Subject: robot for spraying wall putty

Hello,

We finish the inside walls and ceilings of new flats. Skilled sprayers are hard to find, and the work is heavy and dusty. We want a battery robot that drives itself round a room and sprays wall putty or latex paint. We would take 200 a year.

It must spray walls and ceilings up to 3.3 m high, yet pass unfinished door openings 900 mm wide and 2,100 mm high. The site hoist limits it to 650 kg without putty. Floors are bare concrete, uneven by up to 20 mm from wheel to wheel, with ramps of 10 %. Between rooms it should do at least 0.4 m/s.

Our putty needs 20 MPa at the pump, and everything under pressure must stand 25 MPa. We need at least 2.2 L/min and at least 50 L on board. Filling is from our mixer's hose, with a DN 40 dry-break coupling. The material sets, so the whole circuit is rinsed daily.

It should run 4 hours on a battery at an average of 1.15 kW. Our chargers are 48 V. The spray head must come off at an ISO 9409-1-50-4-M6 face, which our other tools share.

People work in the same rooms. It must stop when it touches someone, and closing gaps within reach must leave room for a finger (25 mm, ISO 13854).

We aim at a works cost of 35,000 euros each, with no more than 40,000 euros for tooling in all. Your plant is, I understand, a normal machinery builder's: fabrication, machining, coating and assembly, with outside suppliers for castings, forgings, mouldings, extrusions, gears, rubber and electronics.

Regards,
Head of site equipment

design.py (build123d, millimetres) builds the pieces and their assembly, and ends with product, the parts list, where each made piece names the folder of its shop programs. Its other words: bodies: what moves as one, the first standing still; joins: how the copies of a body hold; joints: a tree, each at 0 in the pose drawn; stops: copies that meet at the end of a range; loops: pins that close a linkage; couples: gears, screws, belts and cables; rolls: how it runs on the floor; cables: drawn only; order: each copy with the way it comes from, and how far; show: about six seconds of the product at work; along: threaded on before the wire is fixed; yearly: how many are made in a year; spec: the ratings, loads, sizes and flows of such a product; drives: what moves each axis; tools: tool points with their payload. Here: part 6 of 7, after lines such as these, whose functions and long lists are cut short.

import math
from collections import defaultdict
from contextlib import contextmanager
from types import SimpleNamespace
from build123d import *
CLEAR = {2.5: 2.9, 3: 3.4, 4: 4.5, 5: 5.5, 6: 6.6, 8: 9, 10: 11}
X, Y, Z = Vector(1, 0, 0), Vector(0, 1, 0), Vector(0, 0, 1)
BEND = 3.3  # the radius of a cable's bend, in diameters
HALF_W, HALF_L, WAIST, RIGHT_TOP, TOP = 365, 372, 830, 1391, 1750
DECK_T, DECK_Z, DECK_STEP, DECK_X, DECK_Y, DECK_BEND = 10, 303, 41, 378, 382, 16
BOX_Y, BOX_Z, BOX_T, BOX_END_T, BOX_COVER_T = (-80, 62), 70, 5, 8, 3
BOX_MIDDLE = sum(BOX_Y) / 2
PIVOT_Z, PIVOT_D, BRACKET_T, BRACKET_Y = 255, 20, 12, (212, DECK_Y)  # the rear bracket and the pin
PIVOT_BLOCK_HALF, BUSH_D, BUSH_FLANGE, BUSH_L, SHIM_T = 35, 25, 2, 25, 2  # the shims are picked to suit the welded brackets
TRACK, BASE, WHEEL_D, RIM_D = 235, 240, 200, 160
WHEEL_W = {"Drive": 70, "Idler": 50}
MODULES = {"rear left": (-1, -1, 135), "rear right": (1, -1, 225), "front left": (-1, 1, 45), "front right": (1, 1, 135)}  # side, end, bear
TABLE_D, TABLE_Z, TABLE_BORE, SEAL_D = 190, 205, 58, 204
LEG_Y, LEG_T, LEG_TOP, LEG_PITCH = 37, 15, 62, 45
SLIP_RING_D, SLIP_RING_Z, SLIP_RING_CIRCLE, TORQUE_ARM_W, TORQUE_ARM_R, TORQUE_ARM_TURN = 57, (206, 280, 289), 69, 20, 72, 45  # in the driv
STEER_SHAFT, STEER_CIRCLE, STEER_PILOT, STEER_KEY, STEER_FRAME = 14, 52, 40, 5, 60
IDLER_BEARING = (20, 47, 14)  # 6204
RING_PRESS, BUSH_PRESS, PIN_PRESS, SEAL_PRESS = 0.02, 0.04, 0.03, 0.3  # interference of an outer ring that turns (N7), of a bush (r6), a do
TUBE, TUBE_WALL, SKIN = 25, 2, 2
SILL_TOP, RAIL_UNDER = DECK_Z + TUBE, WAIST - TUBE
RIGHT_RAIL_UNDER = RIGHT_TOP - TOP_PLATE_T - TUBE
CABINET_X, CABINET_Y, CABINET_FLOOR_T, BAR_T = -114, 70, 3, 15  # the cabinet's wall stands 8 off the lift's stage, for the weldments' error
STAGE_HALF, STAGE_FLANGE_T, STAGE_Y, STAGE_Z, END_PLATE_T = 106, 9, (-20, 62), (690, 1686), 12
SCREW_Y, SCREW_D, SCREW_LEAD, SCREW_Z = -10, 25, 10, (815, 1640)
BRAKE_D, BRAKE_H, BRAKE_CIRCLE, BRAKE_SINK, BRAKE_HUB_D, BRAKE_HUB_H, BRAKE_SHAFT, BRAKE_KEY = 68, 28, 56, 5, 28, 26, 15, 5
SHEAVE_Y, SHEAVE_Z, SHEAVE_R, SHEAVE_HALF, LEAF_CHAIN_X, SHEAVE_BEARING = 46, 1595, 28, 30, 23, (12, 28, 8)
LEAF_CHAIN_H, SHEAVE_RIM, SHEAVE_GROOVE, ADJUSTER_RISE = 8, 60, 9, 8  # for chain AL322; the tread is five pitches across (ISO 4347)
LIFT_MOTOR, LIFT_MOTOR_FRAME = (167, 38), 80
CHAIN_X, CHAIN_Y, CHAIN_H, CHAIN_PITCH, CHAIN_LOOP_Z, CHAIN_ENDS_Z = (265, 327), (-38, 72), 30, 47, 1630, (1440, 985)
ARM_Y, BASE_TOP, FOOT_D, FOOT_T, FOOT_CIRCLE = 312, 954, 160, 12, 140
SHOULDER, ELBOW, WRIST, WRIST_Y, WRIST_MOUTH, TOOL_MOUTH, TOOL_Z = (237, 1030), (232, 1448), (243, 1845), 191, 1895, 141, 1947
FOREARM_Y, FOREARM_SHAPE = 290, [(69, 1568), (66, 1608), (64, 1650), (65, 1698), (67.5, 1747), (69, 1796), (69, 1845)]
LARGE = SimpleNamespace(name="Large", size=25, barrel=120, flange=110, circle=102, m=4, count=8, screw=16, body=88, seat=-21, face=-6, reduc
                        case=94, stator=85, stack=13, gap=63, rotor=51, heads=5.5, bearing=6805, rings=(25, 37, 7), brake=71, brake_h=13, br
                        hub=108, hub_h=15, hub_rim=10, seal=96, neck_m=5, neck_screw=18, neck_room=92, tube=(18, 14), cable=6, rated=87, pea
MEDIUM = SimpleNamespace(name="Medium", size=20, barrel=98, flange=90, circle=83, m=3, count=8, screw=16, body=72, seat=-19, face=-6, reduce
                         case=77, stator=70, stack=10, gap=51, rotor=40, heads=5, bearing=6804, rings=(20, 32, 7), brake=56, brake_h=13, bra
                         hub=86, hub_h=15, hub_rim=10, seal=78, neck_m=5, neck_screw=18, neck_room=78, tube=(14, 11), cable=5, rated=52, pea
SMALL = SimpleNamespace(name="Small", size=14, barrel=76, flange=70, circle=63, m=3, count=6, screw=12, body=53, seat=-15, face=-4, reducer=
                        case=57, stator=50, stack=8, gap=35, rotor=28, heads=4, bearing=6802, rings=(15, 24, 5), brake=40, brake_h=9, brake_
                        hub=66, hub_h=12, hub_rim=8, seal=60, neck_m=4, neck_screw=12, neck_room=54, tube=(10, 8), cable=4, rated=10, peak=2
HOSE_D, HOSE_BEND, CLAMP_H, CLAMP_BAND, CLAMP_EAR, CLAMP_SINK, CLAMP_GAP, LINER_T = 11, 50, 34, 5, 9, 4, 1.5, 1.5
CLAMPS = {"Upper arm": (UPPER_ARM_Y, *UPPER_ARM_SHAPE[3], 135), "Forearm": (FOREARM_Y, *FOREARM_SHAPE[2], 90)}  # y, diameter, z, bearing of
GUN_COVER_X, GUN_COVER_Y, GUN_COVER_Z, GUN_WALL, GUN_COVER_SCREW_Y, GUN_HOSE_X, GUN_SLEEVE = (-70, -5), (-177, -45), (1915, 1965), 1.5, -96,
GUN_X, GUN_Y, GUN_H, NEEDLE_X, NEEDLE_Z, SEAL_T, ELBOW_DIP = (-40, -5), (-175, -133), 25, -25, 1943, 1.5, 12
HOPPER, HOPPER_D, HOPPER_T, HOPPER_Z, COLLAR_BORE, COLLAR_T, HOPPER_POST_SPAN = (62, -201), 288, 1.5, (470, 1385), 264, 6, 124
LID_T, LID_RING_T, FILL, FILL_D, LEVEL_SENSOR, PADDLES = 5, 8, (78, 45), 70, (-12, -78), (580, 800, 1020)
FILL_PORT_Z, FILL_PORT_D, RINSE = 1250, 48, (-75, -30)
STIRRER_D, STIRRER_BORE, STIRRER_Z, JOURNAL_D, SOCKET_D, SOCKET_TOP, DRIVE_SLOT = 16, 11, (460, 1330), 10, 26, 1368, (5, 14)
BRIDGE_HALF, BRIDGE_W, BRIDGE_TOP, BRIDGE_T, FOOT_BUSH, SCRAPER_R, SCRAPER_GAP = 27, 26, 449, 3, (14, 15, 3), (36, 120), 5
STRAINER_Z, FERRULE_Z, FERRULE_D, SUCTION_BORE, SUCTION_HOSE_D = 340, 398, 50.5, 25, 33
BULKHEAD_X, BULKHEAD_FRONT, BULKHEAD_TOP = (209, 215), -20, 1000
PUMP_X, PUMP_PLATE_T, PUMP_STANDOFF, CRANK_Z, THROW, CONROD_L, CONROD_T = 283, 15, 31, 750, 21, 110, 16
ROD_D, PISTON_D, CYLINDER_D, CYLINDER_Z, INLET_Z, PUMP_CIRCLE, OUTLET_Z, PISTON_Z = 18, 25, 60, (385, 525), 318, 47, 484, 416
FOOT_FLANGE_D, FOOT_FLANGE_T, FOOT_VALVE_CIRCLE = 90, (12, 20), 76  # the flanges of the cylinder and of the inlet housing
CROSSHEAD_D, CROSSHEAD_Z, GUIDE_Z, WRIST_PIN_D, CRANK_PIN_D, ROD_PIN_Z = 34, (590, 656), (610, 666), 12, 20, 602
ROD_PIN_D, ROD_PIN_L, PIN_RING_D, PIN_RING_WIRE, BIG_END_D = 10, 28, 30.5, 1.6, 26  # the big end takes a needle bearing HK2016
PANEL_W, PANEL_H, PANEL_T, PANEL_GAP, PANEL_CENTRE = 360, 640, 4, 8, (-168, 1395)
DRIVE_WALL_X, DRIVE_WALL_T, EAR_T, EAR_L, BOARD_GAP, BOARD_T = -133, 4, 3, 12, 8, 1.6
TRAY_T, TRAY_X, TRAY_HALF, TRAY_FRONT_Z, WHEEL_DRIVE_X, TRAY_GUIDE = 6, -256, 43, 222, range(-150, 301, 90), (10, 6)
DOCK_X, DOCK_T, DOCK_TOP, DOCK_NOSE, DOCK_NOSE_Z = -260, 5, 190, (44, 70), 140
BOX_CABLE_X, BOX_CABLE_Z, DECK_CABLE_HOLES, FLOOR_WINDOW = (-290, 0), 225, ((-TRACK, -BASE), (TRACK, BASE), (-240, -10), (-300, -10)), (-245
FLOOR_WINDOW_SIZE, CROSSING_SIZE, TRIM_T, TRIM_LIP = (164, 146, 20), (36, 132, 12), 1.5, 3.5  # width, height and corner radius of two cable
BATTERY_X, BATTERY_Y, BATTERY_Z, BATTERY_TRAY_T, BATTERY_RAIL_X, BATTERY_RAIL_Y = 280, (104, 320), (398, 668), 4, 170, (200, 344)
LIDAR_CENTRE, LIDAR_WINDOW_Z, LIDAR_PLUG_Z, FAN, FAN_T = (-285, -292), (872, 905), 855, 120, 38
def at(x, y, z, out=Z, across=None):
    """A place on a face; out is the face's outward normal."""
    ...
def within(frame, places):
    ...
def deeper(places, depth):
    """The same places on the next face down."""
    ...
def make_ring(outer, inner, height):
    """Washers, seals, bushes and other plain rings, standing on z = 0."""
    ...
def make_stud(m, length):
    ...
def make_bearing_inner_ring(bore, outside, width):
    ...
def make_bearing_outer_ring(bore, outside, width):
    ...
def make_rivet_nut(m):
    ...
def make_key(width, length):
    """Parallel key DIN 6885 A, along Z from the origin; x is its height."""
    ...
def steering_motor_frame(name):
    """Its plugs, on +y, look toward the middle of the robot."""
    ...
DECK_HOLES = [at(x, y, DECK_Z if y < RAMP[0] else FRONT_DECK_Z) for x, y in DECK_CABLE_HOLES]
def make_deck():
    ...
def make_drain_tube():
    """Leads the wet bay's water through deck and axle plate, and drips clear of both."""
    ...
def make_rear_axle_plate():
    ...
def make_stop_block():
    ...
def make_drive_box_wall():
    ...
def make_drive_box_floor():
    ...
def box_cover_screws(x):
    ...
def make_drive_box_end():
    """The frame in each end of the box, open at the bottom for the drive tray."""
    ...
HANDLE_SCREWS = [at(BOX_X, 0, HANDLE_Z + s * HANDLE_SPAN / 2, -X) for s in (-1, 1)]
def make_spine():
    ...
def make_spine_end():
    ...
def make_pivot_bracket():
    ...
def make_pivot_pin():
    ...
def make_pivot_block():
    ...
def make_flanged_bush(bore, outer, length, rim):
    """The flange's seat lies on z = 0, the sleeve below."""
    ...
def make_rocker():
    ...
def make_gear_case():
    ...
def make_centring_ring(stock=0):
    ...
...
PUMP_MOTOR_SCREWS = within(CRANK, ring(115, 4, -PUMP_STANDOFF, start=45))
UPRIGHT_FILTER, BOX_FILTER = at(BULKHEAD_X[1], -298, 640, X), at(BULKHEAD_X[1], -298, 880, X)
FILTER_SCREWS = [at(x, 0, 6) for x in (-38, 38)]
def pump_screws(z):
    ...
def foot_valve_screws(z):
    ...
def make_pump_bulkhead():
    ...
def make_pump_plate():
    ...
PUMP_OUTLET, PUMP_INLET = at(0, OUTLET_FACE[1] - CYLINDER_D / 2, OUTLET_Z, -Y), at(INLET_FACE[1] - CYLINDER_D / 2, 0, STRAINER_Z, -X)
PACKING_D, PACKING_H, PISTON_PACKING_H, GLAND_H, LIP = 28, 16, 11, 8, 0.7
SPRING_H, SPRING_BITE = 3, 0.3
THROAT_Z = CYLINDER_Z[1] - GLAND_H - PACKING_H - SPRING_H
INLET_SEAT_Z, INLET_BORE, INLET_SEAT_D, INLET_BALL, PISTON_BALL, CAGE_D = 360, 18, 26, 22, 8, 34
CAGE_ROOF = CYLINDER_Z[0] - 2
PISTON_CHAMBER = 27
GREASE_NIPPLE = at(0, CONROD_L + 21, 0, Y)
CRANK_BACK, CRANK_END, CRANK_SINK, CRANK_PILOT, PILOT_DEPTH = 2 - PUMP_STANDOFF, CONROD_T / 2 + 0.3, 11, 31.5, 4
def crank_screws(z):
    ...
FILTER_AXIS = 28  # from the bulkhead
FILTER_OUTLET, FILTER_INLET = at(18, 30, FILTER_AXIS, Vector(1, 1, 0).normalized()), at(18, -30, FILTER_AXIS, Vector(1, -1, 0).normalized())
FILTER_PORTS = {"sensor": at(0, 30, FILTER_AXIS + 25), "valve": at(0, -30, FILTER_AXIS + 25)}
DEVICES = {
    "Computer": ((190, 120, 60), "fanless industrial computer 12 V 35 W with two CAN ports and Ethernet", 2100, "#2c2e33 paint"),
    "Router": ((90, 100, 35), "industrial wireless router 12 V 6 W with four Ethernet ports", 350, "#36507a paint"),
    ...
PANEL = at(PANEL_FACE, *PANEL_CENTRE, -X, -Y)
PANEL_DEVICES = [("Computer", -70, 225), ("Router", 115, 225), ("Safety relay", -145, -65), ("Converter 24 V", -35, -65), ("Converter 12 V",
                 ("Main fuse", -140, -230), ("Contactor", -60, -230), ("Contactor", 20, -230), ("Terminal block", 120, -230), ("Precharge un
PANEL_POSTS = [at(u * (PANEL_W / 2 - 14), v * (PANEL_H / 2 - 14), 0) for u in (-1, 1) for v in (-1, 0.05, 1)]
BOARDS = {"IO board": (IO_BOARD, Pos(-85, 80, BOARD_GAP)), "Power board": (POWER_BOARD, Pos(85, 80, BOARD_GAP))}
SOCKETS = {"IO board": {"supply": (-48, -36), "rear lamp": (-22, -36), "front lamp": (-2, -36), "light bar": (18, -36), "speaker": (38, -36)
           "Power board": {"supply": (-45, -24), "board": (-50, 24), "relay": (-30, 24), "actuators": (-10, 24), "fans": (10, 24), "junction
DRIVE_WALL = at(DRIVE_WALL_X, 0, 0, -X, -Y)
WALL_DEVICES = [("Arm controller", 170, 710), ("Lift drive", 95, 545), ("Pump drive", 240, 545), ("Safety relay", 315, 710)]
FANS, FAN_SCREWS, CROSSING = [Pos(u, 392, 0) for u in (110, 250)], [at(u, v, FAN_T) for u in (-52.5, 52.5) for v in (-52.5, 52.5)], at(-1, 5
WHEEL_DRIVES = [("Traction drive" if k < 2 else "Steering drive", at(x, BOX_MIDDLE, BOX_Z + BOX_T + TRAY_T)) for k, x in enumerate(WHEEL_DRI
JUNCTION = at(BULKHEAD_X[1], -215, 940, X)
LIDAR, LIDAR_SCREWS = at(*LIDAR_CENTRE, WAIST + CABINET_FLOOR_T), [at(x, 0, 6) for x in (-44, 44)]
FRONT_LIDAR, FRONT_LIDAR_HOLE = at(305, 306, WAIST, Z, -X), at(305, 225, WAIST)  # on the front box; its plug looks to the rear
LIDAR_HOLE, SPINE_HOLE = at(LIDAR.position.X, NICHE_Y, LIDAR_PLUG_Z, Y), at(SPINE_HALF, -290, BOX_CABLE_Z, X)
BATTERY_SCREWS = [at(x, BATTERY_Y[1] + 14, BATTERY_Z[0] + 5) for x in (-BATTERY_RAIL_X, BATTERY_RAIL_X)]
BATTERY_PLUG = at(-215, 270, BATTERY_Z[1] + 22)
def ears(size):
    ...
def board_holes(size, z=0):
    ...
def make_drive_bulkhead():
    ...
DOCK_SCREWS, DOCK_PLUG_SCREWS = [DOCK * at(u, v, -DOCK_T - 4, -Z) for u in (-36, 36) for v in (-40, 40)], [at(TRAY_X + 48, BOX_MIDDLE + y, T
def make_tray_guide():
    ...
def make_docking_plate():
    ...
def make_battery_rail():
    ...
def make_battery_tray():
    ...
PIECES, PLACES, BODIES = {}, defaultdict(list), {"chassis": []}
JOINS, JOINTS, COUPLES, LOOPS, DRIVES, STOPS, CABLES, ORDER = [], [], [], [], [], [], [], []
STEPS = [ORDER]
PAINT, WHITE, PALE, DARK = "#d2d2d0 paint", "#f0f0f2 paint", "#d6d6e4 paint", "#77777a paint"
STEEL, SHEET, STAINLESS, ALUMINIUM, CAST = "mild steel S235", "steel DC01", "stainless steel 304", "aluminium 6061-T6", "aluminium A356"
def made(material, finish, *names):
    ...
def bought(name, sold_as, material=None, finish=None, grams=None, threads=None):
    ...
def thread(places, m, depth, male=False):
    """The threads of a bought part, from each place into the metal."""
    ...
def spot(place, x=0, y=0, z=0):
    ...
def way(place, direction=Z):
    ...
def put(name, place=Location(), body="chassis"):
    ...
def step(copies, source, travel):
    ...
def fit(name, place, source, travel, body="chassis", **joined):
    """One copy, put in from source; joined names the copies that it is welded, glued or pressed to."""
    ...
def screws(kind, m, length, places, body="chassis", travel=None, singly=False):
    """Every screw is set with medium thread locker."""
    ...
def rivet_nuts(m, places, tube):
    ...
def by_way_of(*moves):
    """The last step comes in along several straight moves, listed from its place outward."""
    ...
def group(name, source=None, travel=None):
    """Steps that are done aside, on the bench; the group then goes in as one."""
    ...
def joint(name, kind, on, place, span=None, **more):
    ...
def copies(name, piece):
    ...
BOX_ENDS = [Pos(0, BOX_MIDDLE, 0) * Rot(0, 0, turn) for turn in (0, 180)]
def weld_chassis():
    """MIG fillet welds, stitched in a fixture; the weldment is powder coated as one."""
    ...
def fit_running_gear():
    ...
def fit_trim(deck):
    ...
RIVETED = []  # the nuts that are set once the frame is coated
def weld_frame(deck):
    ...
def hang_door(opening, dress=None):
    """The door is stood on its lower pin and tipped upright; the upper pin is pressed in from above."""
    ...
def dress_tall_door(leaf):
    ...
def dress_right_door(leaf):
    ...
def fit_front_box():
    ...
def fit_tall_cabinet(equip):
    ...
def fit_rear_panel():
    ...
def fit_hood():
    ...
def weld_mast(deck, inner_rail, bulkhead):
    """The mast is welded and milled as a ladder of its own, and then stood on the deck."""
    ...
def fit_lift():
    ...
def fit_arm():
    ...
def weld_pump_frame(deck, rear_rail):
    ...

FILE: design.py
def fit_hopper():
    axis, stirrer = HOPPER_AXIS, "stirrer"
    with group("strainer", Z, 120):
        strainer = fit("Strainer", axis, Z, 20)
        step(cock := [put("Hopper valve", axis), put("Hopper valve lever", axis, "hopper valve")], -X, 20)
        fit("Ferrule gasket", STRAINER_JOINT * Pos(0, 0, -0.5), X, 10)
        hose = fit("Suction hose", STRAINER_JOINT * Pos(0, 0, 0.5), X, 10)
        for turn in (0, 180):
            fit("Ferrule clamp", STRAINER_JOINT * Rot(0, 0, turn), way(STRAINER_JOINT * Rot(0, 0, turn), Y), 40, clamp=[strainer, hose])
    by_way_of(X * -22, Z * 120)
    joint("hopper valve", "hinge", "chassis", axis * BALL_VALVE_STEM * Rot(180, 0, 0), [0, 90], holds_by=cock)
    screws("Cap", 6, 12, [at(x, y, DECK_Z + 5) for x, y in STRAINER_FEET])
    for x, y in HOPPER_POSTS:
        fit("Post stud", Pos(x, y, DECK_Z + 14.5), Z, 30)
        fit("Hopper post", Pos(x, y, 0), Z, 30)
    fit("Ferrule gasket", axis * Pos(0, 0, FERRULE_Z - 1), Z, 20)
    with group("hopper", Z, 1320):
        wall = fit("Hopper wall", axis, Z, 20, weld=fit("Hopper collar", axis, Z, 20))
        with group("hopper floor", Z, 1000):
            ferrule = fit("Ferrule", axis, -Z, 20, weld=(cone := fit("Hopper cone", axis, Z, 20, weld=wall)))
            bridge = fit("Bearing bridge", axis, Z, 90, weld=cone)
        fit("Lid ring", axis, Z, 20, weld=wall)
        fit("Return tail", axis * RETURN_PORT, X, 20, weld=wall)
        fit("Fill coupling", axis * FILL_PORT, X, 20, weld=wall)
        fit("Foot bush", axis * Pos(0, 0, BRIDGE_TOP), Z, 30, press=bridge)
    screws("Cap", 8, 20, [at(x, y, HOPPER_Z[0]) for x, y in HOPPER_POSTS])
    for turn in (0, 180):
        fit("Ferrule clamp", axis * Pos(0, 0, FERRULE_Z - 0.5) * Rot(0, 0, turn), way(Rot(0, 0, turn), Y), 80, clamp=[ferrule, cock[0]])
    with group("paddles", Z, 960):
        shaft = fit("Stirrer shaft", axis, Z, 20, stirrer)
        fit("Stirrer foot", axis, -Z, 20, stirrer, weld=shaft)
        fit("Stirrer socket", axis, Z, 20, stirrer, weld=shaft)
        fit("Scraper", axis, -Y, 20, stirrer, weld=shaft)
        for k, z in enumerate(PADDLES, 1):
            fit("Paddle", axis * Pos(0, 0, z) * Rot(0, 0, 90 * k), way(Rot(0, 0, 90 * k), -Y), 20, stirrer, weld=shaft)
    with group("hopper lid", Z, 70):  # motor and sensor hang on plugs, and the lid comes off without tools
        lid = fit("Hopper lid", axis, Z, 20)
        step(motor := [put("Stirrer motor", axis), put("Stirrer motor shaft", axis, stirrer)], Z, 60)
        screws("Cap", 5, 12, within(axis, STIRRER_SCREWS))
        fit("Stirrer pin", axis * STIRRER_PIN * Pos(0, 0, -SOCKET_D), X, 30, stirrer, press=motor[1])
        for name, place in (("Level sensor", LEVEL_SENSOR), ("Rinse nozzle", RINSE)):
            fit(name, axis * Pos(*place, LID_TOP), Z, 70)
            fit("Button nut", axis * Pos(*place, HOPPER_Z[1] - 6), -Z, 70)
        fit("Fill cap", axis * Pos(*FILL, LID_TOP), Z, 20, press=lid)
    step([put("Thumb screw", place) for place in within(axis, LID_SCREWS)], Z, 22)
    joint(stirrer, "hinge", "chassis", axis * Pos(0, 0, LID_TOP))
    DRIVES.append({"joint": stirrer, "by": motor, "rated": 8, "peak": 16, "speed": 360})


def fit_pump():
    crank, rod, piston, up = "pump crank", "connecting rod", "piston", lambda z: PUMP * Pos(0, 0, z)
    lean = PUMP * WRIST_PIN * Rot(0, 0, -math.degrees(math.asin(THROW / CONROD_L)))
    inlet_ball = INLET_SEAT_Z + math.sqrt(INLET_BALL ** 2 - INLET_BORE ** 2) / 2
    piston_ball = PISTON_Z + 10 + math.sqrt(PISTON_BALL ** 2 - 6 ** 2) / 2
    step(motor := [put("Pump motor", PUMP), put("Pump motor flange", PUMP * CRANK, crank)], Y, 30)
    screws("Cap", 8, 30, within(PUMP, PUMP_MOTOR_SCREWS))
    fit("Crank", PUMP * CRANK, -Y, 30, crank)
    screws("Cap", 8, 20, within(PUMP * CRANK, crank_screws(CRANK_FACE - CRANK_SINK)), crank)
    with group("pump", -Y, 60):
        fit("Pump cylinder", PUMP, Z, 20)
        with group("piston rod", -Z, 240):
            stem = fit("Piston rod", PUMP, Z, 20, piston)
            fit("Piston spring", up(PISTON_Z + PISTON_PACKING_H - SPRING_BITE), -Z, 30, piston)
            fit("Piston packing", up(PISTON_Z), -Z, 30, piston)
            upper = fit("Piston ball", up(piston_ball), -Z, 30, "piston ball")
            valve = fit("Piston valve", PUMP * at(0, 0, PISTON_Z, -Z), -Z, 20, piston)
        fit("Throat spring", up(THROAT_Z), Z, 130)
        fit("Throat packing", up(THROAT_Z + SPRING_H), Z, 130)
        fit("Gland bush", up(CYLINDER_Z[1] - GLAND_H), Z, 110)
        with group("inlet valve", -Z, 20):
            housing = fit("Inlet housing", PUMP, Z, 20)
            seat = fit("Inlet seat", up(INLET_SEAT_Z - 4), Z, 40, glue=housing)
            lower = fit("Inlet ball", up(inlet_ball), Z, 40, "inlet ball")
            stop = fit("Ball cage", PUMP, Z, 30)
            fit("Inlet O-ring", up(CYLINDER_Z[0] - 1), Z, 20)
            nipple = fit("Suction nipple", PUMP * PUMP_INLET, -X, 20)
        screws("Cap", 8, 30, within(PUMP, foot_valve_screws(CYLINDER_Z[0] + FOOT_FLANGE_T[0])))
        fit("Pump pin", PUMP * SHELF_DOWEL * Pos(0, 0, -SHELF_DOWEL_D), Y, 35, press=fit("Pump shelf", PUMP, Z, 100))
        screws("Cap", 8, 45, within(PUMP, pump_screws(CYLINDER_Z[1] + 25)))
        union = fit("Pipe union", PUMP * PUMP_OUTLET, -Y, 20)
        with group("crosshead", Z, 40):
            head = fit("Crosshead", PUMP, Z, 20, piston)
            with group(rod, Z, 40):
                link = fit("Connecting rod", lean, -Y, 20, rod)
                fit("Small end bush", lean * Pos(0, 0, -CONROD_T / 2), -Y, 20, rod, press=link)
                fit("Big end bearing", lean * Pos(0, CONROD_L, -CONROD_T / 2), -Y, 20, rod, press=link)
                fit("Grease nipple", lean * GREASE_NIPPLE, way(lean * GREASE_NIPPLE), 10, rod)
            fit("Pump pin", PUMP * WRIST_PIN * Pos(0, 0, -15), -Y, 40, piston, press=head)
            with group("crosshead guide", -Z, 90):
                fit("Crosshead bush", up(GUIDE_Z[0]), Z, 90, press=fit("Crosshead guide", PUMP, Z, 20))
        fit("Rod pin", PUMP * at(-ROD_PIN_L / 2, 0, ROD_PIN_Z, X), X, 40, piston)  # a slip fit, kept by the ring
        STEPS[-1].append({"put": [put("Pin ring", up(ROD_PIN_Z), piston)], "in_place": "opened"})
    by_way_of(Y * -60, Z * 30, X * 170)
    screws("Cap", 10, 35, within(PUMP, SHELF_SCREWS))
    screws("Cap", 8, 30, within(PUMP, GUIDE_SCREWS))
    fit("Crank washer", PUMP * CRANK_PIN * Pos(0, 0, CRANK_END), -Y, 20, crank)
    screws("Cap", 6, 12, [PUMP * CRANK_PIN * Pos(0, 0, CRANK_END + 3)], crank)
    fit("Ferrule gasket", PUMP_JOINT * Pos(0, 0, -0.5), Z, 60)
    fit("Ferrule clamp", PUMP_JOINT * Rot(0, 0, 180), Z, 50, clamp=[nipple, "Suction hose-1"])  # laid on from above, and rolled round to the underside
    STEPS[-1][-1] = {"put": STEPS[-1][-1]["put"], "turn": {"at": spot(PUMP_JOINT), "axis": way(PUMP_JOINT), "angle": -180}, "path": [[0, 0, 50]]}
    fit("Ferrule clamp", PUMP_JOINT, Z, 50, clamp=[nipple, "Suction hose-1"])
    step(drain := [put("Drain valve", HOPPER_AXIS * DRAIN), put("Drain valve handle", HOPPER_AXIS * DRAIN, "drain valve")], X, 60)
    by_way_of(X * 55, Z * 30, X * 170)
    joint("drain valve", "hinge", "chassis", HOPPER_AXIS * DRAIN * DRAIN_STEM, [0, 90], holds_by=drain)
    pipe = fit("Pump pipe", Location(), -Y, 20, crimp=union)
    by_way_of(Y * -16, X * 140)
    with group("upright filter", X, 140):
        manifold = fit("Upright filter", UPRIGHT_FILTER, X, 20, crimp=pipe)
        fit("Pressure sensor", UPRIGHT_FILTER * FILTER_PORTS["sensor"], X, 20)
        fit("Return valve", UPRIGHT_FILTER * FILTER_PORTS["valve"], X, 20)
        pipe = fit("Filter pipe", Location(), way(UPRIGHT_FILTER * FILTER_OUTLET), 20, crimp=manifold)
    by_way_of(Z * 16, X * 140)
    fit("Box filter", BOX_FILTER, X, 160, crimp=pipe)
    by_way_of(Vector(way(BOX_FILTER * FILTER_INLET)) * -16, X * 36, Y * 50, X * 130)
    screws("Cap", 6, 12, within(UPRIGHT_FILTER, FILTER_SCREWS) + within(BOX_FILTER, FILTER_SCREWS), singly=True)
    fit("Crank guard", PUMP, X, 140)
    screws("Button", 4, 8, within(PUMP, CRANK_GUARD_SCREWS))
    joint(crank, "hinge", "chassis", PUMP * CRANK)
    joint(rod, "hinge", crank, PUMP * CRANK_PIN)
    joint(piston, "slide", "chassis", up(ROD_PIN_Z))
    LOOPS.append({"between": [rod, piston], "at": spot(PUMP * WRIST_PIN), "axis": way(WRIST_PIN)})
    DRIVES.append({"joint": crank, "by": motor, "rated": 108, "peak": 220, "speed": 720})
    for ball, on, z, lift, seated, lifted in ((lower, "chassis", inlet_ball, CAGE_ROOF - INLET_BALL / 2, seat, stop), (upper, piston, piston_ball, PISTON_Z + PISTON_CHAMBER - PISTON_BALL / 2, valve, stem)):
        name = ball[:-2].lower()
        joint(name, "slide", on, up(z), [0, round(lift - z, 2)], holds_by="load")
        STOPS.extend([{"joint": name, "at": 0, "between": [ball, seated]}, {"joint": name, "at": round(lift - z, 2), "between": [ball, lifted]}])


# ---------------------------------------------------------------- Electrics
made(STEEL, "zinc steel", "Mounting plate")
made(STEEL, PAINT, "Drive bulkhead", "Battery rail", "Battery tray")
made("aluminium 5052-H32", "aluminium", "Drive tray")
made("FR4", "green", *BOARDS)
for name, (_, sold_as, grams, finish) in DEVICES.items():
    bought(name, sold_as, "electronics", finish, grams)
bought("Panel post", "tapped weld boss M5 x 8", "steel", PAINT, 14, thread([at(0, 0, PANEL_GAP)], 5, PANEL_GAP))
bought("Standoff M3x8", "hexagon standoff M3 x 8, male and female", "brass", "nickel", 1.5, thread([Location()], 3, 4, male=True) + thread([at(0, 0, BOARD_GAP)], 3, 6))
DOCK_CONTACTS = "2 x 70 A, 8 x 40 A, 16 x 16 A and 60 signal contacts"
bought("Docking socket", f"modular docking connector, floating socket half in a hood, {DOCK_CONTACTS}", "PC", "#8a8a8c plastic", 420)
bought("Docking plug", f"modular docking connector, plug half with guide pins, {DOCK_CONTACTS}", "PC", "#8a8a8c plastic", 380)
bought("Fan", "fan 120 x 120 x 38 with guard, 24 V 7 W", "PBT", "black plastic", 290)
LIDAR_UNIT = "3D lidar 12 V 7 W, 360 degrees, 40 m, Ethernet"
bought("Lidar", LIDAR_UNIT, "aluminium", "#2a2022 paint", 260)
bought("Lidar window", LIDAR_UNIT, "PC", "#4a1416 plastic", 40)
bought("Battery", "LiFePO4 battery pack 48 V 105 Ah with protection board, 150 A fuse, thermistors and plug", "steel case", "#3b4048 paint", 45000)
bought("Thumb screw", "knurled thumb screw M8 x 20", "stainless steel", "stainless steel", 42, thread([Location()], 8, 20, male=True))


def fit_device(name, place, body="chassis"):
    size = DEVICES[name][0]
    fit(name, place, way(place), size[2] + 10, body)
    screws("Button", 4, 8, within(place, deeper(ears(size), -EAR_T)), body)


def weld_electric_bays(deck, inner_rail):
    fit("Drive bulkhead", Location(), X, 70, weld=[deck, inner_rail])
    rails = [fit("Battery rail", Pos(x, 0, 0), Z, 30, weld=deck) for x in (-BATTERY_RAIL_X, BATTERY_RAIL_X)]
    fit("Battery tray", Location(), Z, 30, weld=rails)


def fit_grommet(hole, bore, t, place, body="chassis"):
    bought(f"Grommet {hole}", f"rubber grommet for a {hole} mm hole, {hole} x {bore}, panel to {t} mm", "rubber EPDM", "black rubber", round(hole * (t + 4) / 45))
    fit(f"Grommet {hole}", place, way(place), t + 6, body)


def fit_edge_trim(name, size, t, place, panel):
    """Cut from the roll, and laid round the window's edge."""
    length = 2 * (size[0] + size[1])
    bought(name, f"edge protection channel for a {t} mm panel, {length} long", "rubber EPDM", "black rubber", round(length / 30))
    STEPS[-1].append({"put": [trim := put(name, place)], "in_place": "wound"})
    JOINS.append([trim, panel, "glue"])


def fit_drives():
    for y, inward in ((BOX_Y[0] + BOX_T, Y), (BOX_Y[1] - BOX_T, -Y)):
        for x in BOX_CABLE_X:
            fit_grommet(24, 19, BOX_T, at(x, y, BOX_CABLE_Z, inward))
    fit_grommet(24, 19, BOX_T, SPINE_HOLE)
    for place in DECK_HOLES:
        fit_grommet(40, 33, DECK_T, place)
    fit_edge_trim("Bulkhead trim", CROSSING_SIZE, DRIVE_WALL_T, DRIVE_WALL * CROSSING, "Drive bulkhead-1")
    fit("Docking socket", Location(), -X, 110)
    screws("Button", 4, 8, DOCK_SCREWS)
    right = BOX_ENDS[0]
    with group("drive tray", X, 670):  # wired on the bench; it plugs itself in as it slides home
        fit("Drive tray", Location(), Z, 20)
        fit("Drive box cover", right, X, 20)
        fit("Bow handle", right, X, 20)
        screws("Button", 4, 16, deeper(within(right, HANDLE_SCREWS), -TRAY_T))
        fit("Docking plug", Location(), Z, 20)
        screws("Button", 4, 8, DOCK_PLUG_SCREWS)
        for name, place in WHEEL_DRIVES:
            fit_device(name, place)
    screws("Button", 5, 10, within(right, box_cover_screws(HALF_W)))
    for name, u, v in WALL_DEVICES:
        fit_device(name, DRIVE_WALL * Pos(u, v, 0))
    for fan in within(DRIVE_WALL, FANS):
        fit("Fan", fan, -X, 50)
        screws("Cap", 4, 45, within(fan, FAN_SCREWS))
    fit_device("Junction box", JUNCTION)


def equip_cabinet(shell):
    for post in within(PANEL, deeper(PANEL_POSTS, PANEL_T + PANEL_GAP)):
        fit("Panel post", post, -X, 20, weld=shell)
    with group("mounting plate", -X, 260):
        fit("Mounting plate", PANEL, -X, 20)
        for name, u, v in PANEL_DEVICES:
            fit_device(name, PANEL * Pos(u, v, 0))
        for name, (size, place) in BOARDS.items():
            step([put("Standoff M3x8", post) for post in within(PANEL * place, board_holes(size, -BOARD_GAP))], -X, 20)
            fit(name, PANEL * place, -X, 20)
            screws("Button", 3, 6, within(PANEL * place, board_holes(size, BOARD_T)))
    screws("Button", 5, 10, within(PANEL, PANEL_POSTS))
    fit_grommet(20, 15, SKIN, LIDAR_HOLE)
    fit_edge_trim("Floor trim", FLOOR_WINDOW_SIZE, CABINET_FLOOR_T, at(*FLOOR_WINDOW, WAIST + CABINET_FLOOR_T), "Cabinet floor-1")
    step([put("Lidar", LIDAR), put("Lidar window", LIDAR)], -Y, 140)
    screws("Cap", 4, 12, within(LIDAR, LIDAR_SCREWS))


def fit_battery():
    fit("Battery", Location(), Y, 280)
    step([put("Thumb screw", place) for place in BATTERY_SCREWS], Z, 20)


DECK = weld_chassis()
INNER_RAIL, REAR_RAIL = weld_frame(DECK)
weld_electric_bays(DECK, INNER_RAIL)
weld_mast(DECK, INNER_RAIL, weld_pump_frame(DECK, REAR_RAIL))
for nuts in RIVETED:
    rivet_nuts(*nuts)
fit_running_gear()
fit_hopper()
fit_pump()
fit_drives()
fit_lift()
fit_front_box()
for opening in (LEFT_DOOR, VENT_DOOR, REAR_DOOR):
    hang_door(opening)
hang_door(RIGHT_DOOR, dress_right_door)
fit_tall_cabinet(equip_cabinet)
fit_rear_panel()
hang_door(TALL_DOOR, dress_tall_door)
fit_hood()
fit_trim(DECK)
fit_arm()
fit_battery()
hang_door(FRONT_DOOR)


# ---------------------------------------------------------------- Cables, hoses and lifting chains
RED, BLACK, GREY, ORANGE, HOSE = "#b3202a rubber", "black rubber", "#a9a9ac rubber", "#d06a1c rubber", "#c9c9cb rubber"
TRACTION_CABLE, PUMP_CABLE, STEERING_CABLE, FEEDBACK_CABLE, ARM_CABLE, CROSSING_Y = 11, 14, 8, 6, 10, 7  # the lift's motor takes the same cable as a hub motor


def run(body, d, *corners, radius=None):
    """Points and directions along straight legs with rounded corners."""
    points = [Vector(c.position if isinstance(c, Location) else c) for c in corners]
    ways = [(b - a).normalized() for a, b in zip(points, points[1:])]
    marks = [(points[0], ways[0])]
    for corner, a, b in zip(points[1:], ways, ways[1:]):
        reach = (radius or BEND * d) * math.tan(math.radians(a.get_angle(b)) / 2)
        marks += [(corner - a * reach, a), (corner + b * reach, b)]
    marks.append((points[-1], ways[-1]))
    return [[body, [round(v, 2) for v in p], [round(v, 4) for v in u]] for k, (p, u) in enumerate(marks) if not k or (p - marks[k - 1][0]).length > 0.2]


def through(body, place, direction=Z):
    return [[body, spot(place), way(place, direction)]]


def jog(first, last):
    """Two equal arcs between two parallel points."""
    (body, start, along), (_, end, _) = first[0], last[0]
    chord, along = Vector(end) - Vector(start), Vector(along)
    return first + through(body, at(*(Vector(start) + chord / 2), chord * 2 * chord.dot(along) / chord.dot(chord) - along)) + last


def cable(d, finish, *stretches):
    CABLES.append({"d": d, "finish": finish, "through": [mark for stretch in stretches for mark in stretch]})


def lay(d, finish, *corners, body="chassis"):
    cable(d, finish, run(body, d, *corners))


def port(name, k=0, copy=0, row=0):
    """A socket on a unit's face, counted from the middle; row 1 lies above row 0."""
    return (PLACES[name][copy] * Pos(9 * k, 5 * row, DEVICES[name][0][2])).position


def stop_relay(k, row=0):
    """A socket of the safety relay in the cabinet; its twin in the drive bay watches the safety edges."""
    return port("Safety relay", k, 1, row)


def socket(board, name):
    return (PLACES[board][0] * Pos(*SOCKETS[board][name], BOARD_T)).position


def lane(point, x):
    return Vector(x, point.Y, point.Z)


def jumper(d, finish, a, b, x):
    lay(d, finish, a, lane(a, x), lane(b, x), b)


def down_from(a, x, y):
    """From the mounting plate, down toward the cabinet's floor."""
    return a, lane(a, x), (x, y, 1090)


def wire_supply():
    switch = [(MAIN_SWITCH * Pos(u, 0, -70)).position for u in (-14, 14)]
    plus, minus = [(BATTERY_PLUG * Pos(u, 0, 0)).position for u in (-20, 10)]
    lay(10, RED, plus, plus + Z * 60, (-304, 80, 750), (-304, -38, 750), (-304, -38, switch[1].Z), switch[1])
    lay(10, BLACK, minus, minus + Z * 60, (-286, 80, 750), (-286, -14, 750), *down_from(port("Terminal block", -5), -286, -14)[::-1])
    fuse = port("Main fuse", -2)
    lay(10, RED, switch[0], switch[0] - Y * 60, (switch[0].X, -60, 1300), lane(fuse, switch[0].X), fuse)
    for a, b in ((port("Main fuse", 0), port("Contactor", -1)), (port("Contactor", 1), port("Contactor", 1, 1)), (port("Contactor", -1, 1), port("Terminal block", -3))):
        jumper(10, RED, a, b, -232 - 12 * (a.Y < -150))
    jumper(6, RED, port("Main fuse", 2), port("Converter 24 V", -5), -222)
    jumper(5, BLACK, port("Terminal block", -1), port("Converter 24 V", -3), -216)
    jumper(6, RED, port("Converter 24 V", 4), socket("Power board", "supply"), -200)
    for way_out, end, x in (("converter", port("Converter 12 V", -2), -190), ("relay", stop_relay(0), -236), ("board", socket("IO board", "supply"), -176),
                            ("actuators", stop_relay(0, row=1), -244)):
        jumper(5, GREY, socket("Power board", way_out), end, x)
    for a, b, x in ((stop_relay(-2), port("Contactor", -3), -246), (stop_relay(2), port("Precharge unit", 1), -252),
                    (port("Precharge unit", 3), port("Contactor", -3, 1), -226), (port("Contactor", 2, 1), port("Precharge unit", -1), -216), (port("Precharge unit", -3), port("Terminal block", -4), -222),
                    (stop_relay(-1, row=1), port("Contactor", 3), -240), (port("Contactor", 3, row=1), port("Contactor", 3, 1), -214),
                    (port("Converter 12 V", 0), port("Computer", 8), -206), (port("Converter 12 V", 1), port("Inertial unit", -1), -184),
                    (port("Converter 12 V", 2), port("Router", 3), -184), (port("Computer", 5), port("Router", -3), -204), (port("Computer", -6), socket("IO board", "bus"), -204),
                    (port("Computer", 2), port("Inertial unit"), -212)):
        jumper(4, GREY, a, b, x)


def wire_cabinet():
    lidar = (LIDAR * Pos(0, 50, LIDAR_PLUG_Z - LIDAR.position.Z)).position
    for d, start, end in ((5, port("Router", 0), lidar - X * 3), (4, port("Converter 12 V", 3), lidar + X * 3)):
        lay(d, GREY, *down_from(start, end.X, -130), (end.X, -130, end.Z), end)
    lidar = (FRONT_LIDAR * Pos(0, 50, LIDAR_PLUG_Z - LIDAR.position.Z)).position
    for d, start, side in ((5, port("Router", -1), -3), (4, port("Converter 12 V", -1), 3)):  # over the battery
        end, x, y, z = lidar + X * side, side - 226, FRONT_LIDAR_HOLE.position.Y, 785 - side
        lay(d, GREY, *down_from(start, x, -70), (x, -70, z), (x, y, z), (end.X, y, z), (end.X, y, end.Z), end)
    lamp, speaker, start = CABINET_LAMP.position, (SPEAKER * Pos(0, 0, -30)).position, socket("IO board", "rear lamp")
    lay(4, GREY, start, lane(start, lamp.X), lamp + Y * 60, lamp)
    lay(4, GREY, *down_from(socket("IO board", "speaker"), -264, 8), speaker - Y * 25, speaker)
    lamp = FRONT_LAMP.position
    lay(4, GREY, *down_from(socket("IO board", "front lamp"), -300, -70), (-300, -70, lamp.Z), (-300, lamp.Y, lamp.Z), lamp)
    controls = TALL_DOOR.frame * DOOR_CONTROLS
    buttons = [(controls * place * Pos(0, 0, -48)).position for place in DOOR_BUTTON_PLACES]
    for a, b in zip(buttons[:2], buttons[1:3]):
        lay(4, GREY, a + Z * 5, lane(a, -284) + Z * 5, lane(b, -284) - Z * 5, b - Z * 5, body="tall door")
    light = (TALL_DOOR.frame * DOOR_LIGHT).position
    for end, start, z in ((buttons[2] + Z * 5, socket("IO board", "buttons"), 1490), (buttons[3], stop_relay(-1), 1470), (light, socket("IO board", "light bar"), 1510),
                          (buttons[1] + Y * 6, stop_relay(-2, row=1), 1480)):
        cable(4, GREY, run("chassis", 4, start, lane(start, -262), (-262, -300, z - 160), (-300, -345, z - 160), (-300, -345, z - 130)),
              run("tall door", 4, (-335, -315, z), (-335, -315, z + 20), (-280, end.Y, end.Z - 40), lane(end, -280), end))


def wire_drives():
    for k, (name, d, x, y) in enumerate((("Arm controller", 10, -246, -110), ("Lift drive", 8, -218, -96), ("Pump drive", 12, -264, -104))):
        end = port(name, 2)
        lay(d, ORANGE, *down_from(port("Terminal block", 1 + k), x, y), (x, y, 800), lane(end, x), end)
    bus = port("Arm controller", 6)
    lay(5, GREY, *down_from(port("Computer", -3), -274, -84), (-274, -84, 800), lane(bus, -274), bus)
    for a, b, x in ((port("Arm controller", 9), port("Pump drive", 5), -222), (port("Pump drive", -5), port("Lift drive", 4), -212)):
        jumper(4, GREY, a, b, x)
    stop = port("Lift drive", 1, row=-1)  # both stop channels, and the 24 V of the lift's brakes
    lay(6, RED, *down_from(stop_relay(-1, row=-1), -258, -40), (-258, -40, 800), lane(stop, -258), stop)
    for a, b, x in ((port("Lift drive", 3, row=1), port("Pump drive", -6, row=1), -226), (port("Pump drive", 6), port("Arm controller", 11), -222)):
        jumper(4, RED, a, b, x)
    fans = [(DRIVE_WALL * fan * Pos(0, FAN / 2, FAN_T / 2)).position for fan in FANS]
    lay(4, GREY, *down_from(socket("Power board", "fans"), -206, -30), (-206, -30, 480), fans[0] + Z * 16, fans[0])
    lay(4, GREY, fans[0] - Y * 30, fans[0] + Vector(0, -30, 15), fans[1] + Z * 15, fans[1])


def wire_drive_tray():
    """The tray's own loom, which ends in the docking plug."""
    on_drive = lambda k, u: (WHEEL_DRIVES[k][1] * Pos(u, 0, DEVICES[WHEEL_DRIVES[k][0]][0][2])).position
    arch = lambda d, finish, a, b, z: lay(d, finish, a, (a.X, a.Y, z), (b.X, b.Y, z), b)
    on_plug = lambda u, v: Vector(TRAY_X + u, BOX_MIDDLE + v, DOCK_TOP)
    arch(12, ORANGE, on_plug(8, 0), on_drive(0, -14), 231)
    arch(4, GREY, on_plug(34, 0), on_drive(0, -30), 206)
    beside = Y * 6  # the stop channels run beside the trunk
    arch(4, RED, on_plug(34, 0) + beside, on_drive(0, -23) + beside, 206)
    for k in range(5):
        arch(9, ORANGE, on_drive(k, 14), on_drive(k + 1, -14), 221)
        arch(4, RED, on_drive(k, 23) + beside, on_drive(k + 1, -23) + beside, 206)
    for k, v in enumerate((-14, 14)):
        arch(TRACTION_CABLE, ORANGE, on_plug(8, v), on_drive(k, 0), 240)
        arch(FEEDBACK_CABLE, GREY, on_plug(8, 1.8 * v), on_drive(k, 30), 231)
    for k, v in enumerate((-21, -7, 7, 21), 2):
        arch(STEERING_CABLE, GREY, on_plug(24, v), on_drive(k, 0), 250)


def wire_wheels():
    """The fixed cables, which end in the docking socket's hood."""
    z, hood = BOX_CABLE_Z, lambda x, y: [(x, y, DOCK_TOP), (x, y, DOCK_TOP + 20)]
    lay(12, ORANGE, *down_from(port("Terminal block", 5), -268, -14), (-268, -14, 480), (-247, -14, 380), (-247, -14, 268), *hood(-277, -14)[::-1])
    lay(4, GREY, *down_from(port("Computer", -1), -280, -26), (-280, -26, 480), (-238, -22, 380), (-238, -22, 268), *hood(-272, -24)[::-1])
    stop = port("Lift drive", -3, row=-1)
    lay(4, RED, stop, lane(stop, -244), (-244, -23, 360), (-244, -23, 268), *hood(-281, -25)[::-1])
    ways = {"rear left": [(-290, -32, z), (-290, -106, z), (-290, -106, 187)], "rear right": [(-276, -33, z), (-220, -47, z), (0, -47, z), (0, -290, z), (82, -290, z), (82, -290, 182)],
            "front left": [(-290, 15, z), (-230, 28, z), (-4.5, 28, z), (-4.5, 200, z), (-75, 270, 190)], "front right": [(-276, 15, z), (-230, 19, z), (4.5, 19, z), (4.5, 200, z), (75, 270, 190)]}
    for name, corners in ways.items():
        plug = (steering_motor_frame(name) * Pos(0, STEER_FRAME / 2 + 7, 125)).position
        marks = run("chassis", STEERING_CABLE, (*corners[0][:2], DOCK_TOP), *corners, plug + Z * 20, plug)
        cable(STEERING_CABLE, GREY, [["rocker" if point[1] > BRACKET_Y[0] else body, point, along] for body, point, along in marks])
    rises = {"rear left": [[(-306, -12, DOCK_TOP), (-306, -12, 345)], [(-294, -8, DOCK_TOP), (-294, -8, 345)]],
             "front right": [[*hood(-277, 2), (-236, -2, 268), (-236, -2, 385), (-236, 130, 385), (TRACK + 3.5, 130, 385)], [*hood(-290, 3), (-233, -13, 268), (-233, -13, 375), (-225, 120, 375), (TRACK - 6, 120, 375)]]}
    for name, pair in rises.items():
        side, end, _ = MODULES[name]
        fork, channel = Pos(side * TRACK, end * BASE, 0) * Rot(0, 0, 180 * (end > 0)), TABLE_Z + 8
        for (d, finish, x, y), rise in zip(((TRACTION_CABLE, ORANGE, -3.5, -88), (FEEDBACK_CABLE, GREY, 6, -80)), pair):
            *fixed, last = run("chassis", d, *rise, fork * Pos(x, 0, rise[-1][2]), fork * Pos(x, 0, SLIP_RING_Z[2]))
            cable(d, finish, fixed, [["rocker" if end > 0 else "chassis", *last[1:]]])
            lay(d, finish, *[fork * Pos(x, *p) for p in ((-SLIP_RING_D / 2, channel), (y, channel), (y, WHEEL_D / 2 + 54))], body=f"steer {name}")


def crossing(start, x, z):
    """From the drive bay, in front of the mast, to the pump bay."""
    return start, lane(start, x), (x, CROSSING_Y, z)


def over_to_pump_bay(start, x, y, down, z, up):
    """From the mounting plate, through the crossing at height z, and across to x = up in the pump bay."""
    return *down_from(start, x, y), (x, y, 790), (down, -30, 700), (down, -30, z), (down + 30, CROSSING_Y, z), (up, CROSSING_Y, z)


def wire_safety_edges():
    left, right, rear, front = [(place * Pos(0, 0, 1)).position for place in EDGE_INLETS]
    ends = [port("Safety relay", k) for k in range(-2, 3)]
    lay(4, GREY, front, (front.X, ends[0].Y, front.Z), lane(ends[0], front.X), ends[0])
    lay(4, GREY, left, lane(left, -304), (-304, ends[1].Y, 420), lane(ends[1], -304), ends[1])
    lay(4, GREY, *crossing(ends[2], -290, 532), (318, CROSSING_Y, 532), (318, right.Y, 400), lane(right, 318), right)
    lay(4, GREY, rear, (rear.X, ends[3].Y, rear.Z), lane(ends[3], rear.X), ends[3])
    lay(5, GREY, *down_from(stop_relay(1, row=1), -290, -110), (-290, -110, 780), lane(ends[4], -270), ends[4])


def in_chain(x):
    """The loop rises with the stage, half as fast as the carriage."""
    r, middle = (CHAIN_Y[1] - CHAIN_Y[0]) / 2, sum(CHAIN_Y) / 2
    return [["lift", [x, CHAIN_Y[0], CHAIN_LOOP_Z], [0, 0, 1]], ["lift", [x, middle, CHAIN_LOOP_Z + r], [0, 1, 0]], ["lift", [x, CHAIN_Y[1], CHAIN_LOOP_Z], [0, 0, -1]]]

def wire_lift_and_pump_bay():
    x, y = LIFT_MOTOR[0], LIFT_MOTOR[1] - LIFT_MOTOR_FRAME / 2 - 7
    plug = STAGE_Z[1] - 145
    for d, finish, k, bend, z, up, down, loop, pin in ((TRACTION_CABLE, ORANGE, -2, -226, 597, 254, (112, -34), (186, -12), 6), (FEEDBACK_CABLE, GREY, -4, -212, 608, 264, (126, -32), (172, -14), -4)):
        cable(d, finish, run("chassis", d, *crossing(port("Lift drive", k), bend, z), (up, CROSSING_Y, z), (up, CROSSING_Y, 1300), (up, down[1], 1390), (*down, 1390), (*down, 900), (*loop, 900), (*loop, 960)),
              run("lift", d, (*loop, 1420), (*loop, 1450), (x + pin, y, plug - 30), (x + pin, y, plug)))
    brake, lead = SCREW_AXIS * Rot(0, 0, 45), BRAKE_LEAD.position
    lay(4, GREY, brake * Pos(BRAKE_D / 2, 0, lead.Z), lane(lead, lead.Y - SCREW_Y), lane(lead, 124), (124, 32, 900), (124, 32, 1470), (x - 11, y, plug - 25), (x - 11, y, plug), body="lift")
    sensor = port("Height sensor")
    lay(4, GREY, (x + 8, y - 7, plug + 12), (x + 8, -32, plug + 12), (x + 8, -32, 1510), (x + 8, 20, 1480), (190, 66, 1462), SIDE_LIGHT, body="lift")
    lay(4, GREY, (x - 8, y - 7, plug + 30), (x - 8, -30, plug + 30), (x - 8, -42, sensor.Z), (x - 8, -95, sensor.Z), (sensor.X, -95, sensor.Z), sensor, body="lift")
    motor = (PUMP * Pos(0, PUMP_BACK + 109, CRANK_Z + 200)).position
    for d, finish, k, bend, z, up, pin in ((PUMP_CABLE, ORANGE, -2, -240, 568, 300, 6), (FEEDBACK_CABLE, GREY, -4, -252, 580, 272, -9)):
        lay(d, finish, *crossing(port("Pump drive", k), bend, z), (up, CROSSING_Y, z), (up, -15, 800), motor + Vector(pin, 0, -50), motor + X * pin)
    way_out = lambda k, x, row=0: (port("Junction box", k, row=row), lane(port("Junction box", k, row=row), x))
    lay(7, GREY, *over_to_pump_bay(socket("Power board", "junction"), -236, -48, -196, 541, 228), (228, CROSSING_Y, 1060), (300, -179, 1060), *way_out(4, 300)[::-1])
    contact = stop_relay(2, row=1)
    lay(6, RED, *over_to_pump_bay(contact, -246, contact.Y, -186, 549, 236), (236, CROSSING_Y, 1068), (310, -188, 1068), *way_out(3, 310, 1)[::-1])
    sensor, valve = [(UPRIGHT_FILTER * FILTER_PORTS[name] * Pos(0, 0, rise)).position for name, rise in (("sensor", 38), ("valve", 44))]
    for k, end, x in ((-5, sensor, 326), (-4, valve, 332)):
        lay(4, GREY, *way_out(k, x), (x, -256, 780), lane(end, x), end)
    lay(4, GREY, *crossing(port("Lift drive", 0), -204, 587), (220, CROSSING_Y, 587), (220, CROSSING_Y, 1045), (292, -242, 1045), *way_out(-3, 292)[::-1])
    stop, halt = [(REAR_CONTROLS * place * Pos(0, 0, -48)).position for place in REAR_BUTTON_PLACES]
    lay(4, GREY, *over_to_pump_bay(stop_relay(1), -256, -60, -178, 556, stop.X), (stop.X, CROSSING_Y, 1078), (stop.X, -250, stop.Z), stop + Y * 20, stop)
    lay(4, GREY, *way_out(-2, 284), (284, -250, halt.Z), halt + Y * 20, halt)
    lay(4, GREY, *way_out(-1, 290), (290, -300, 1315), REAR_LIGHT.position + Y * 40, REAR_LIGHT)
    stirrer, level_sensor = (HOPPER_AXIS * Pos(33, 0, LID_TOP + 60)).position, (HOPPER_AXIS * Pos(LEVEL_SENSOR[0] + 27, LEVEL_SENSOR[1], LID_TOP + 25)).position
    end_switch = port("Height sensor", 0, 1)
    for k, x, y, rest in ((0, 304, -150, [(304, -150, 1439), (320, -93, 1439), HOOD_LIGHT]), (1, 286, -132, [(286, -132, end_switch.Z), end_switch - Y * 20, end_switch]),
                          (2, 272, -150, [(272, -150, 1420), (180, -170, 1420), stirrer + X * 25, stirrer]), (3, 278, -160, [(278, -160, 1412), (190, -180, 1412), level_sensor + X * 40, level_sensor])):
        lay(4, GREY, *way_out(k, x), (x, -200, 1080), (x, y, 1190), *rest)
    lamp = (RIGHT_DOOR.frame * DOOR_LAMP).position
    cable(4, GREY, run("chassis", 4, *way_out(5, 276), (330, -170, 1040), (330, -15, 1040), (330, -15, 680)), run("right door", 4, (345, -30, 540), (345, -30, lamp.Z), (345, lamp.Y, lamp.Z), lamp))


def wire_arm():
    """The leads are threaded with bare crimp contacts, which are then latched into their housings. A link's lead is plugged through the cap's opening once the cartridge is in;
    in the two housings without a cap it is plugged first, and drawn ahead of the board out through the neck."""
    plug = (J1.frame * Pos(0, 0, FOOT_FACE + 3 + 27)).position
    cable(ARM_CABLE, ORANGE, run("chassis", ARM_CABLE, *crossing(port("Arm controller", -8), -238, 618), (283, CROSSING_Y, 618), (283, CROSSING_Y, 1100), (283, CHAIN_Y[0], 1300), (283, CHAIN_Y[0], CHAIN_ENDS_Z[0] + 30)),
          in_chain(283), run("carriage", ARM_CABLE, (283, CHAIN_Y[1], CHAIN_ENDS_Z[1] + 30), (283, CHAIN_Y[1], 861), (0, ARM_Y, 861), plug))
    hub = lambda j, inward: through(j.output, j.frame * Pos(0, 0, j.size.face + 2), -Z if inward else Z)
    window = lambda j, outward, slant=0: through(j.housing, j.frame * Pos(*window_socket(j.size)), Vector(1, 0, slant).normalized() * (1 if outward else -1))

    def u_turn(j, order):
        x, _, z = tube_socket(j.size)
        turn = z - BEND * j.size.cable
        return run(j.housing, j.size.cable, *[j.frame * Pos(*p) for p in ((0, 0, j.size.board), (0, 0, turn), (x, 0, turn), (x, 0, z))[::order]])

    cable(LARGE.cable, BLACK, through(J1.output, J1.frame * Pos(0, 0, FOOT_FACE - 7), -Z), u_turn(J1, 1))
    cable(LARGE.cable, BLACK, jog(window(J1, True), hub(J2, True)), u_turn(J2, 1))
    cable(MEDIUM.cable, BLACK, window(J2, True, 0.35), run(J2.housing, MEDIUM.cable, (0, 165, 1180), (0, 165, 1320)), window(J3, False, 0.8))
    cable(MEDIUM.cable, BLACK, u_turn(J3, -1), hub(J3, False), run(J3.output, MEDIUM.cable, (0, FOREARM_Y, 1520), (0, FOREARM_Y + 8, 1740)), window(J4, False, 0.35))
    cable(SMALL.cable, BLACK, u_turn(J4, -1), jog(hub(J4, False), window(J5, False)))
    cable(SMALL.cable, BLACK, u_turn(J5, -1), jog(hub(J5, False), window(J6, False)))
    (x, z), bus, coil, lead = TOOL_LEAD, port("Valve driver", -1), port("Valve driver", 1), SOLENOID_LEAD.position
    cable(SMALL.cable, BLACK, u_turn(J6, -1), hub(J6, False), run(J6.output, SMALL.cable, (0, 110, TOOL_Z), (0, 80, TOOL_Z), (x, 10, z), (x, -62, z), (bus.X, -62, bus.Z), bus))
    lay(4, RED, coil, (coil.X, lead.Y, coil.Z), lane(lead, 30), lane(lead, WEB_X[0]), body=J6.output)
    for j in (J1, J2, J3, J4, J5, J6):  # the leads of each motor and brake
        s = j.size
        lay(2.5, ORANGE, j.frame * Pos(0, s.lead, s.floor + 1), j.frame * Pos(0, s.lead, s.board), body=j.housing)
        lay(2, RED, j.frame * Pos(0, -s.brake_circle / 2, s.back - s.brake_h), j.frame * Pos(0, -s.brake_circle / 2, s.board), body=j.housing)


def lay_hoses():
    valve, hopper = (UPRIGHT_FILTER * FILTER_PORTS["valve"] * Pos(17, 0, 26)).position, (HOPPER_AXIS * RETURN_PORT * Pos(0, 0, 24)).position
    lay(10, HOSE, valve, valve + Y * 36, (312, -250, 860), (312, -262, 1100), (312, -262, hopper.Z), lane(hopper, 275), hopper)
    taps = UPRIGHT_FILTER * at(39, -36, FILTER_AXIS, X), BOX_FILTER * at(0, 20, 90)
    for tap, gauge, x in zip(taps, GAUGES, (298, 290)):
        lay(5, BLACK, tap, tap * Pos(0, 0, 19), (x + 22, -236, 925), (x + 22, -236, 1080), (x, -160 + (x - 290) * 3, 1200), (x, -160 + (x - 290) * 3, 1410), gauge * Pos(0, 0, -85), gauge * Pos(0, 0, -40))
    clamps = [Pos(0, y, z) * Rot(0, 0, bearing) * Pos(hose_seat(d), 0, 0) for y, d, z, bearing in CLAMPS.values()]
    held = lambda body, clamp: run(body, HOSE_D, clamp * Pos(0, 0, -CLAMP_H), clamp * Pos(0, 0, CLAMP_H))
    start, gun = (BOX_FILTER * Pos(0, 61, FILTER_AXIS)).position, GUN_ELBOW * ELBOW_NOSE
    cable(HOSE_D, HOSE, run("chassis", HOSE_D, start, start + Z * 90, (305, CHAIN_Y[0], 1260), (305, CHAIN_Y[0], CHAIN_ENDS_Z[0] + 30), radius=HOSE_BEND), in_chain(305),
          run("carriage", HOSE_D, (305, CHAIN_Y[1], CHAIN_ENDS_Z[1] + 30), (305, CHAIN_Y[1], 848), (200, 230, 848), (-140, 230, 848), (-140, 230, 920), radius=HOSE_BEND),
          held("shoulder", clamps[0]), through("elbow", at(-68, 285, 1460, Vector(0, 1, 2).normalized())), held("elbow", clamps[1]),
          through("wrist 1", at(-62, 285, 1860, Vector(-0.1, -1, 1.3).normalized())), run(J6.output, HOSE_D, (GUN_HOSE_X, 100, NEEDLE_Z), (GUN_HOSE_X, -38, NEEDLE_Z), gun * Pos(0, 0, 22), gun, radius=HOSE_BEND))


def hang_chains():
    """Two leaf chains AL322, 9 kN each, lift the carriage over the stage's sheave."""
    for mast, carriage in zip(MAST_ANCHORS, CARRIAGE_ANCHORS):
        x = mast.position.X
        over = [["lift", [x, SHEAVE_Y + SHEAVE_R * u, SHEAVE_Z + SHEAVE_R * v], [0, v, -u]] for u, v in ((-1, 0), (0, 1), (1, 0))]
        cable(LEAF_CHAIN_H, "blackened steel", through("chassis", mast * Pos(0, 0, 26)), over, through("carriage", carriage * Pos(0, 0, ADJUSTER_RISE + 26), -Z))


for lay_group in (hang_chains, lay_hoses, wire_supply, wire_cabinet, wire_drives, wire_drive_tray, wire_wheels, wire_safety_edges, wire_lift_and_pump_bay, wire_arm):
    lay_group()


if __name__ == "__main__":
    assembly = Compound(children=[
        *copies("Deck", make_deck()),  # Deck
        *copies("Rear axle plate", make_rear_axle_plate()),  # Rear axle plate
        *copies("Drain tube", make_drain_tube()),  # Drain tube
        *copies("Stop block", make_stop_block()),  # Stop block
        *copies("Pivot bracket", make_pivot_bracket()),  # Pivot bracket
        *copies("Drive box wall", make_drive_box_wall()),  # Drive box wall
        *copies("Drive box floor", make_drive_box_floor()),  # Drive box floor
        *copies("Tray guide", make_tray_guide()),  # Tray guide
        *copies("Docking plate", make_docking_plate()),  # Docking plate
        *copies("Drive box end", make_drive_box_end()),  # Drive box end
        *copies("Spine", make_spine()),  # Spine
        *copies("Spine end", make_spine_end()),  # Spine end
        *copies("Short post", make_post(RAIL_UNDER)),  # Short post
        *copies("Front post", make_post(RAIL_UNDER, drilled=True)),  # Front post
        *copies("Rear tall post", make_post(RIGHT_RAIL_UNDER)),  # Rear tall post
        *copies("Front tall post", make_post(RIGHT_RAIL_UNDER, drilled=True)),  # Front tall post
        *copies("Side sill", make_sill(LEFT_DOOR)),  # Side sill
        *copies("Strike", make_strike()),  # Strike
        *copies("Vent door sill", make_sill(VENT_DOOR)),  # Vent door sill
        *copies("Front sill", make_front_sill()),  # Front sill
        *copies("Rear door sill", make_sill(REAR_DOOR)),  # Rear door sill
        *copies("Left rail", make_left_rail()),  # Left rail
        *copies("Rear rail", make_rear_rail()),  # Rear rail
        *copies("Inner rail", make_inner_rail()),  # Inner rail
        *copies("Front rail", make_front_rail()),  # Front rail
        *copies("Right rail", make_right_rail()),  # Right rail
        *copies("Right panel strip", make_panel_strip(*RIGHT_STRIP)),  # Right panel strip
        *copies("Drive bulkhead", make_drive_bulkhead()),  # Drive bulkhead
        *copies("Battery rail", make_battery_rail()),  # Battery rail
        *copies("Battery tray", make_battery_tray()),  # Battery tray
        *copies("Pump bulkhead", make_pump_bulkhead()),  # Pump bulkhead
        *copies("Pump plate", make_pump_plate()),  # Pump plate
        *copies("Mast post", make_mast_post()),  # Mast post
        *copies("Rail pad", make_rail_pad()),  # Rail pad
        *copies("Left mast tie", make_mast_tie(CABINET_X, -MAST_SIDE)),  # Left mast tie
        *copies("Right mast tie", make_mast_tie(MAST_SIDE, BULKHEAD_X[0])),  # Right mast tie
        *copies("Cabinet tie", make_cabinet_tie()),  # Cabinet tie
        *copies("Mast head", make_mast_head()),  # Mast head
        *copies("Mast stop", make_mast_stop()),  # Mast stop
        *copies("Rivet nut M4", make_rivet_nut(4)),  # Rivet nut M4
        *copies("Rivet nut M6", make_rivet_nut(6)),  # Rivet nut M6
        *copies("Turntable", make_turntable()),  # Turntable
        *copies("Drive turntable", make_turntable(driven=True)),  # Drive turntable
        *copies("Drive leg", make_drive_leg()),  # Drive leg
        *copies("Leg lug", make_leg_lug()),  # Leg lug
        *copies("Hub drive", make_hub_drive()),  # Hub drive
        *copies("Hub drive output", make_hub_drive_output()),  # Hub drive output
        *copies("Drive hub", make_drive_hub()),  # Drive hub
        *copies("Drive tyre", make_tyre("Drive")),  # Drive tyre
        *copies("Gear case", make_gear_case()),  # Gear case
        *copies("Steering seal", make_ring(SEAL_D + SEAL_PRESS, TABLE_D, 8)),  # Steering seal
        *copies("Steering motor", make_steering_motor()),  # Steering motor
        *copies("Steering motor shaft", make_steering_motor_shaft()),  # Steering motor shaft
        *copies("Pinion key", make_key(STEER_KEY, 16)),  # Pinion key
        *copies("Pinion", make_pinion()),  # Pinion
        *copies("Pinion washer", make_ring(22, CLEAR[5], 2)),  # Pinion washer
        *copies("Ring gear", make_ring_gear()),  # Ring gear
        *copies("Slewing bearing outer ring", make_slewing_bearing_outer_ring()),  # Slewing bearing outer ring
        *copies("Slewing bearing inner ring", make_slewing_bearing_inner_ring()),  # Slewing bearing inner ring
        *copies("Slip ring drum", make_slip_ring_drum()),  # Slip ring drum
        *copies("Slip ring shaft", make_slip_ring_shaft()),  # Slip ring shaft
        *copies("Centring ring", make_centring_ring()),  # Centring ring
        *copies("Fork leg", make_fork_leg()),  # Fork leg
        *copies("Idler hub", make_idler_hub()),  # Idler hub
        *copies("Idler tyre", make_tyre("Idler")),  # Idler tyre
        *copies("Idler axle", make_idler_axle()),  # Idler axle
        *copies("Bearing 6204 inner ring", make_bearing_inner_ring(*IDLER_BEARING)),  # Bearing 6204 inner ring
        *copies("Bearing 6204 outer ring", make_bearing_outer_ring(*IDLER_BEARING)),  # Bearing 6204 outer ring
        *copies("Axle spacer", make_ring(26, 20.1, LEG_Y - WHEEL_W["Idler"] / 2)),  # Axle spacer
        *copies("Rocker", make_rocker()),  # Rocker
        *copies("Pivot block", make_pivot_block()),  # Pivot block
        *copies("Pivot bush", make_flanged_bush(PIVOT_D + 0.05, BUSH_D + BUSH_PRESS, BUSH_L, BUSH_FLANGE)),  # Pivot bush
        *copies("Pivot shim", make_ring(28, PIVOT_D + 0.1, SHIM_T)),  # Pivot shim
        *copies("Pivot pin", make_pivot_pin()),  # Pivot pin
        *copies("Strainer", make_strainer()),  # Strainer
        *copies("Hopper valve", make_hopper_valve()),  # Hopper valve
        *copies("Hopper valve lever", make_hopper_valve_lever()),  # Hopper valve lever
        *copies("Drain valve", make_drain_valve()),  # Drain valve
        *copies("Drain valve handle", make_drain_valve_handle()),  # Drain valve handle
        *copies("Post stud", make_stud(10, 24)),  # Post stud
        *copies("Hopper post", make_hopper_post()),  # Hopper post
        *copies("Ferrule gasket", make_ring(FERRULE_D - 0.5, 35, 1.25)),  # Ferrule gasket
        *copies("Hopper collar", make_hopper_collar()),  # Hopper collar
        *copies("Hopper cone", make_hopper_cone()),  # Hopper cone
        *copies("Ferrule", make_ferrule()),  # Ferrule
        *copies("Hopper wall", make_hopper_wall()),  # Hopper wall
        *copies("Return tail", make_return_tail()),  # Return tail
        *copies("Lid ring", make_lid_ring()),  # Lid ring
        *copies("Ferrule clamp", make_ferrule_clamp()),  # Ferrule clamp
        *copies("Hopper lid", make_hopper_lid()),  # Hopper lid
        *copies("Stirrer motor", make_stirrer_motor()),  # Stirrer motor
        *copies("Stirrer motor shaft", make_stirrer_motor_shaft()),  # Stirrer motor shaft
        *copies("Level sensor", make_level_sensor()),  # Level sensor
        *copies("Button nut", make_ring(30, 22, 6)),  # Button nut
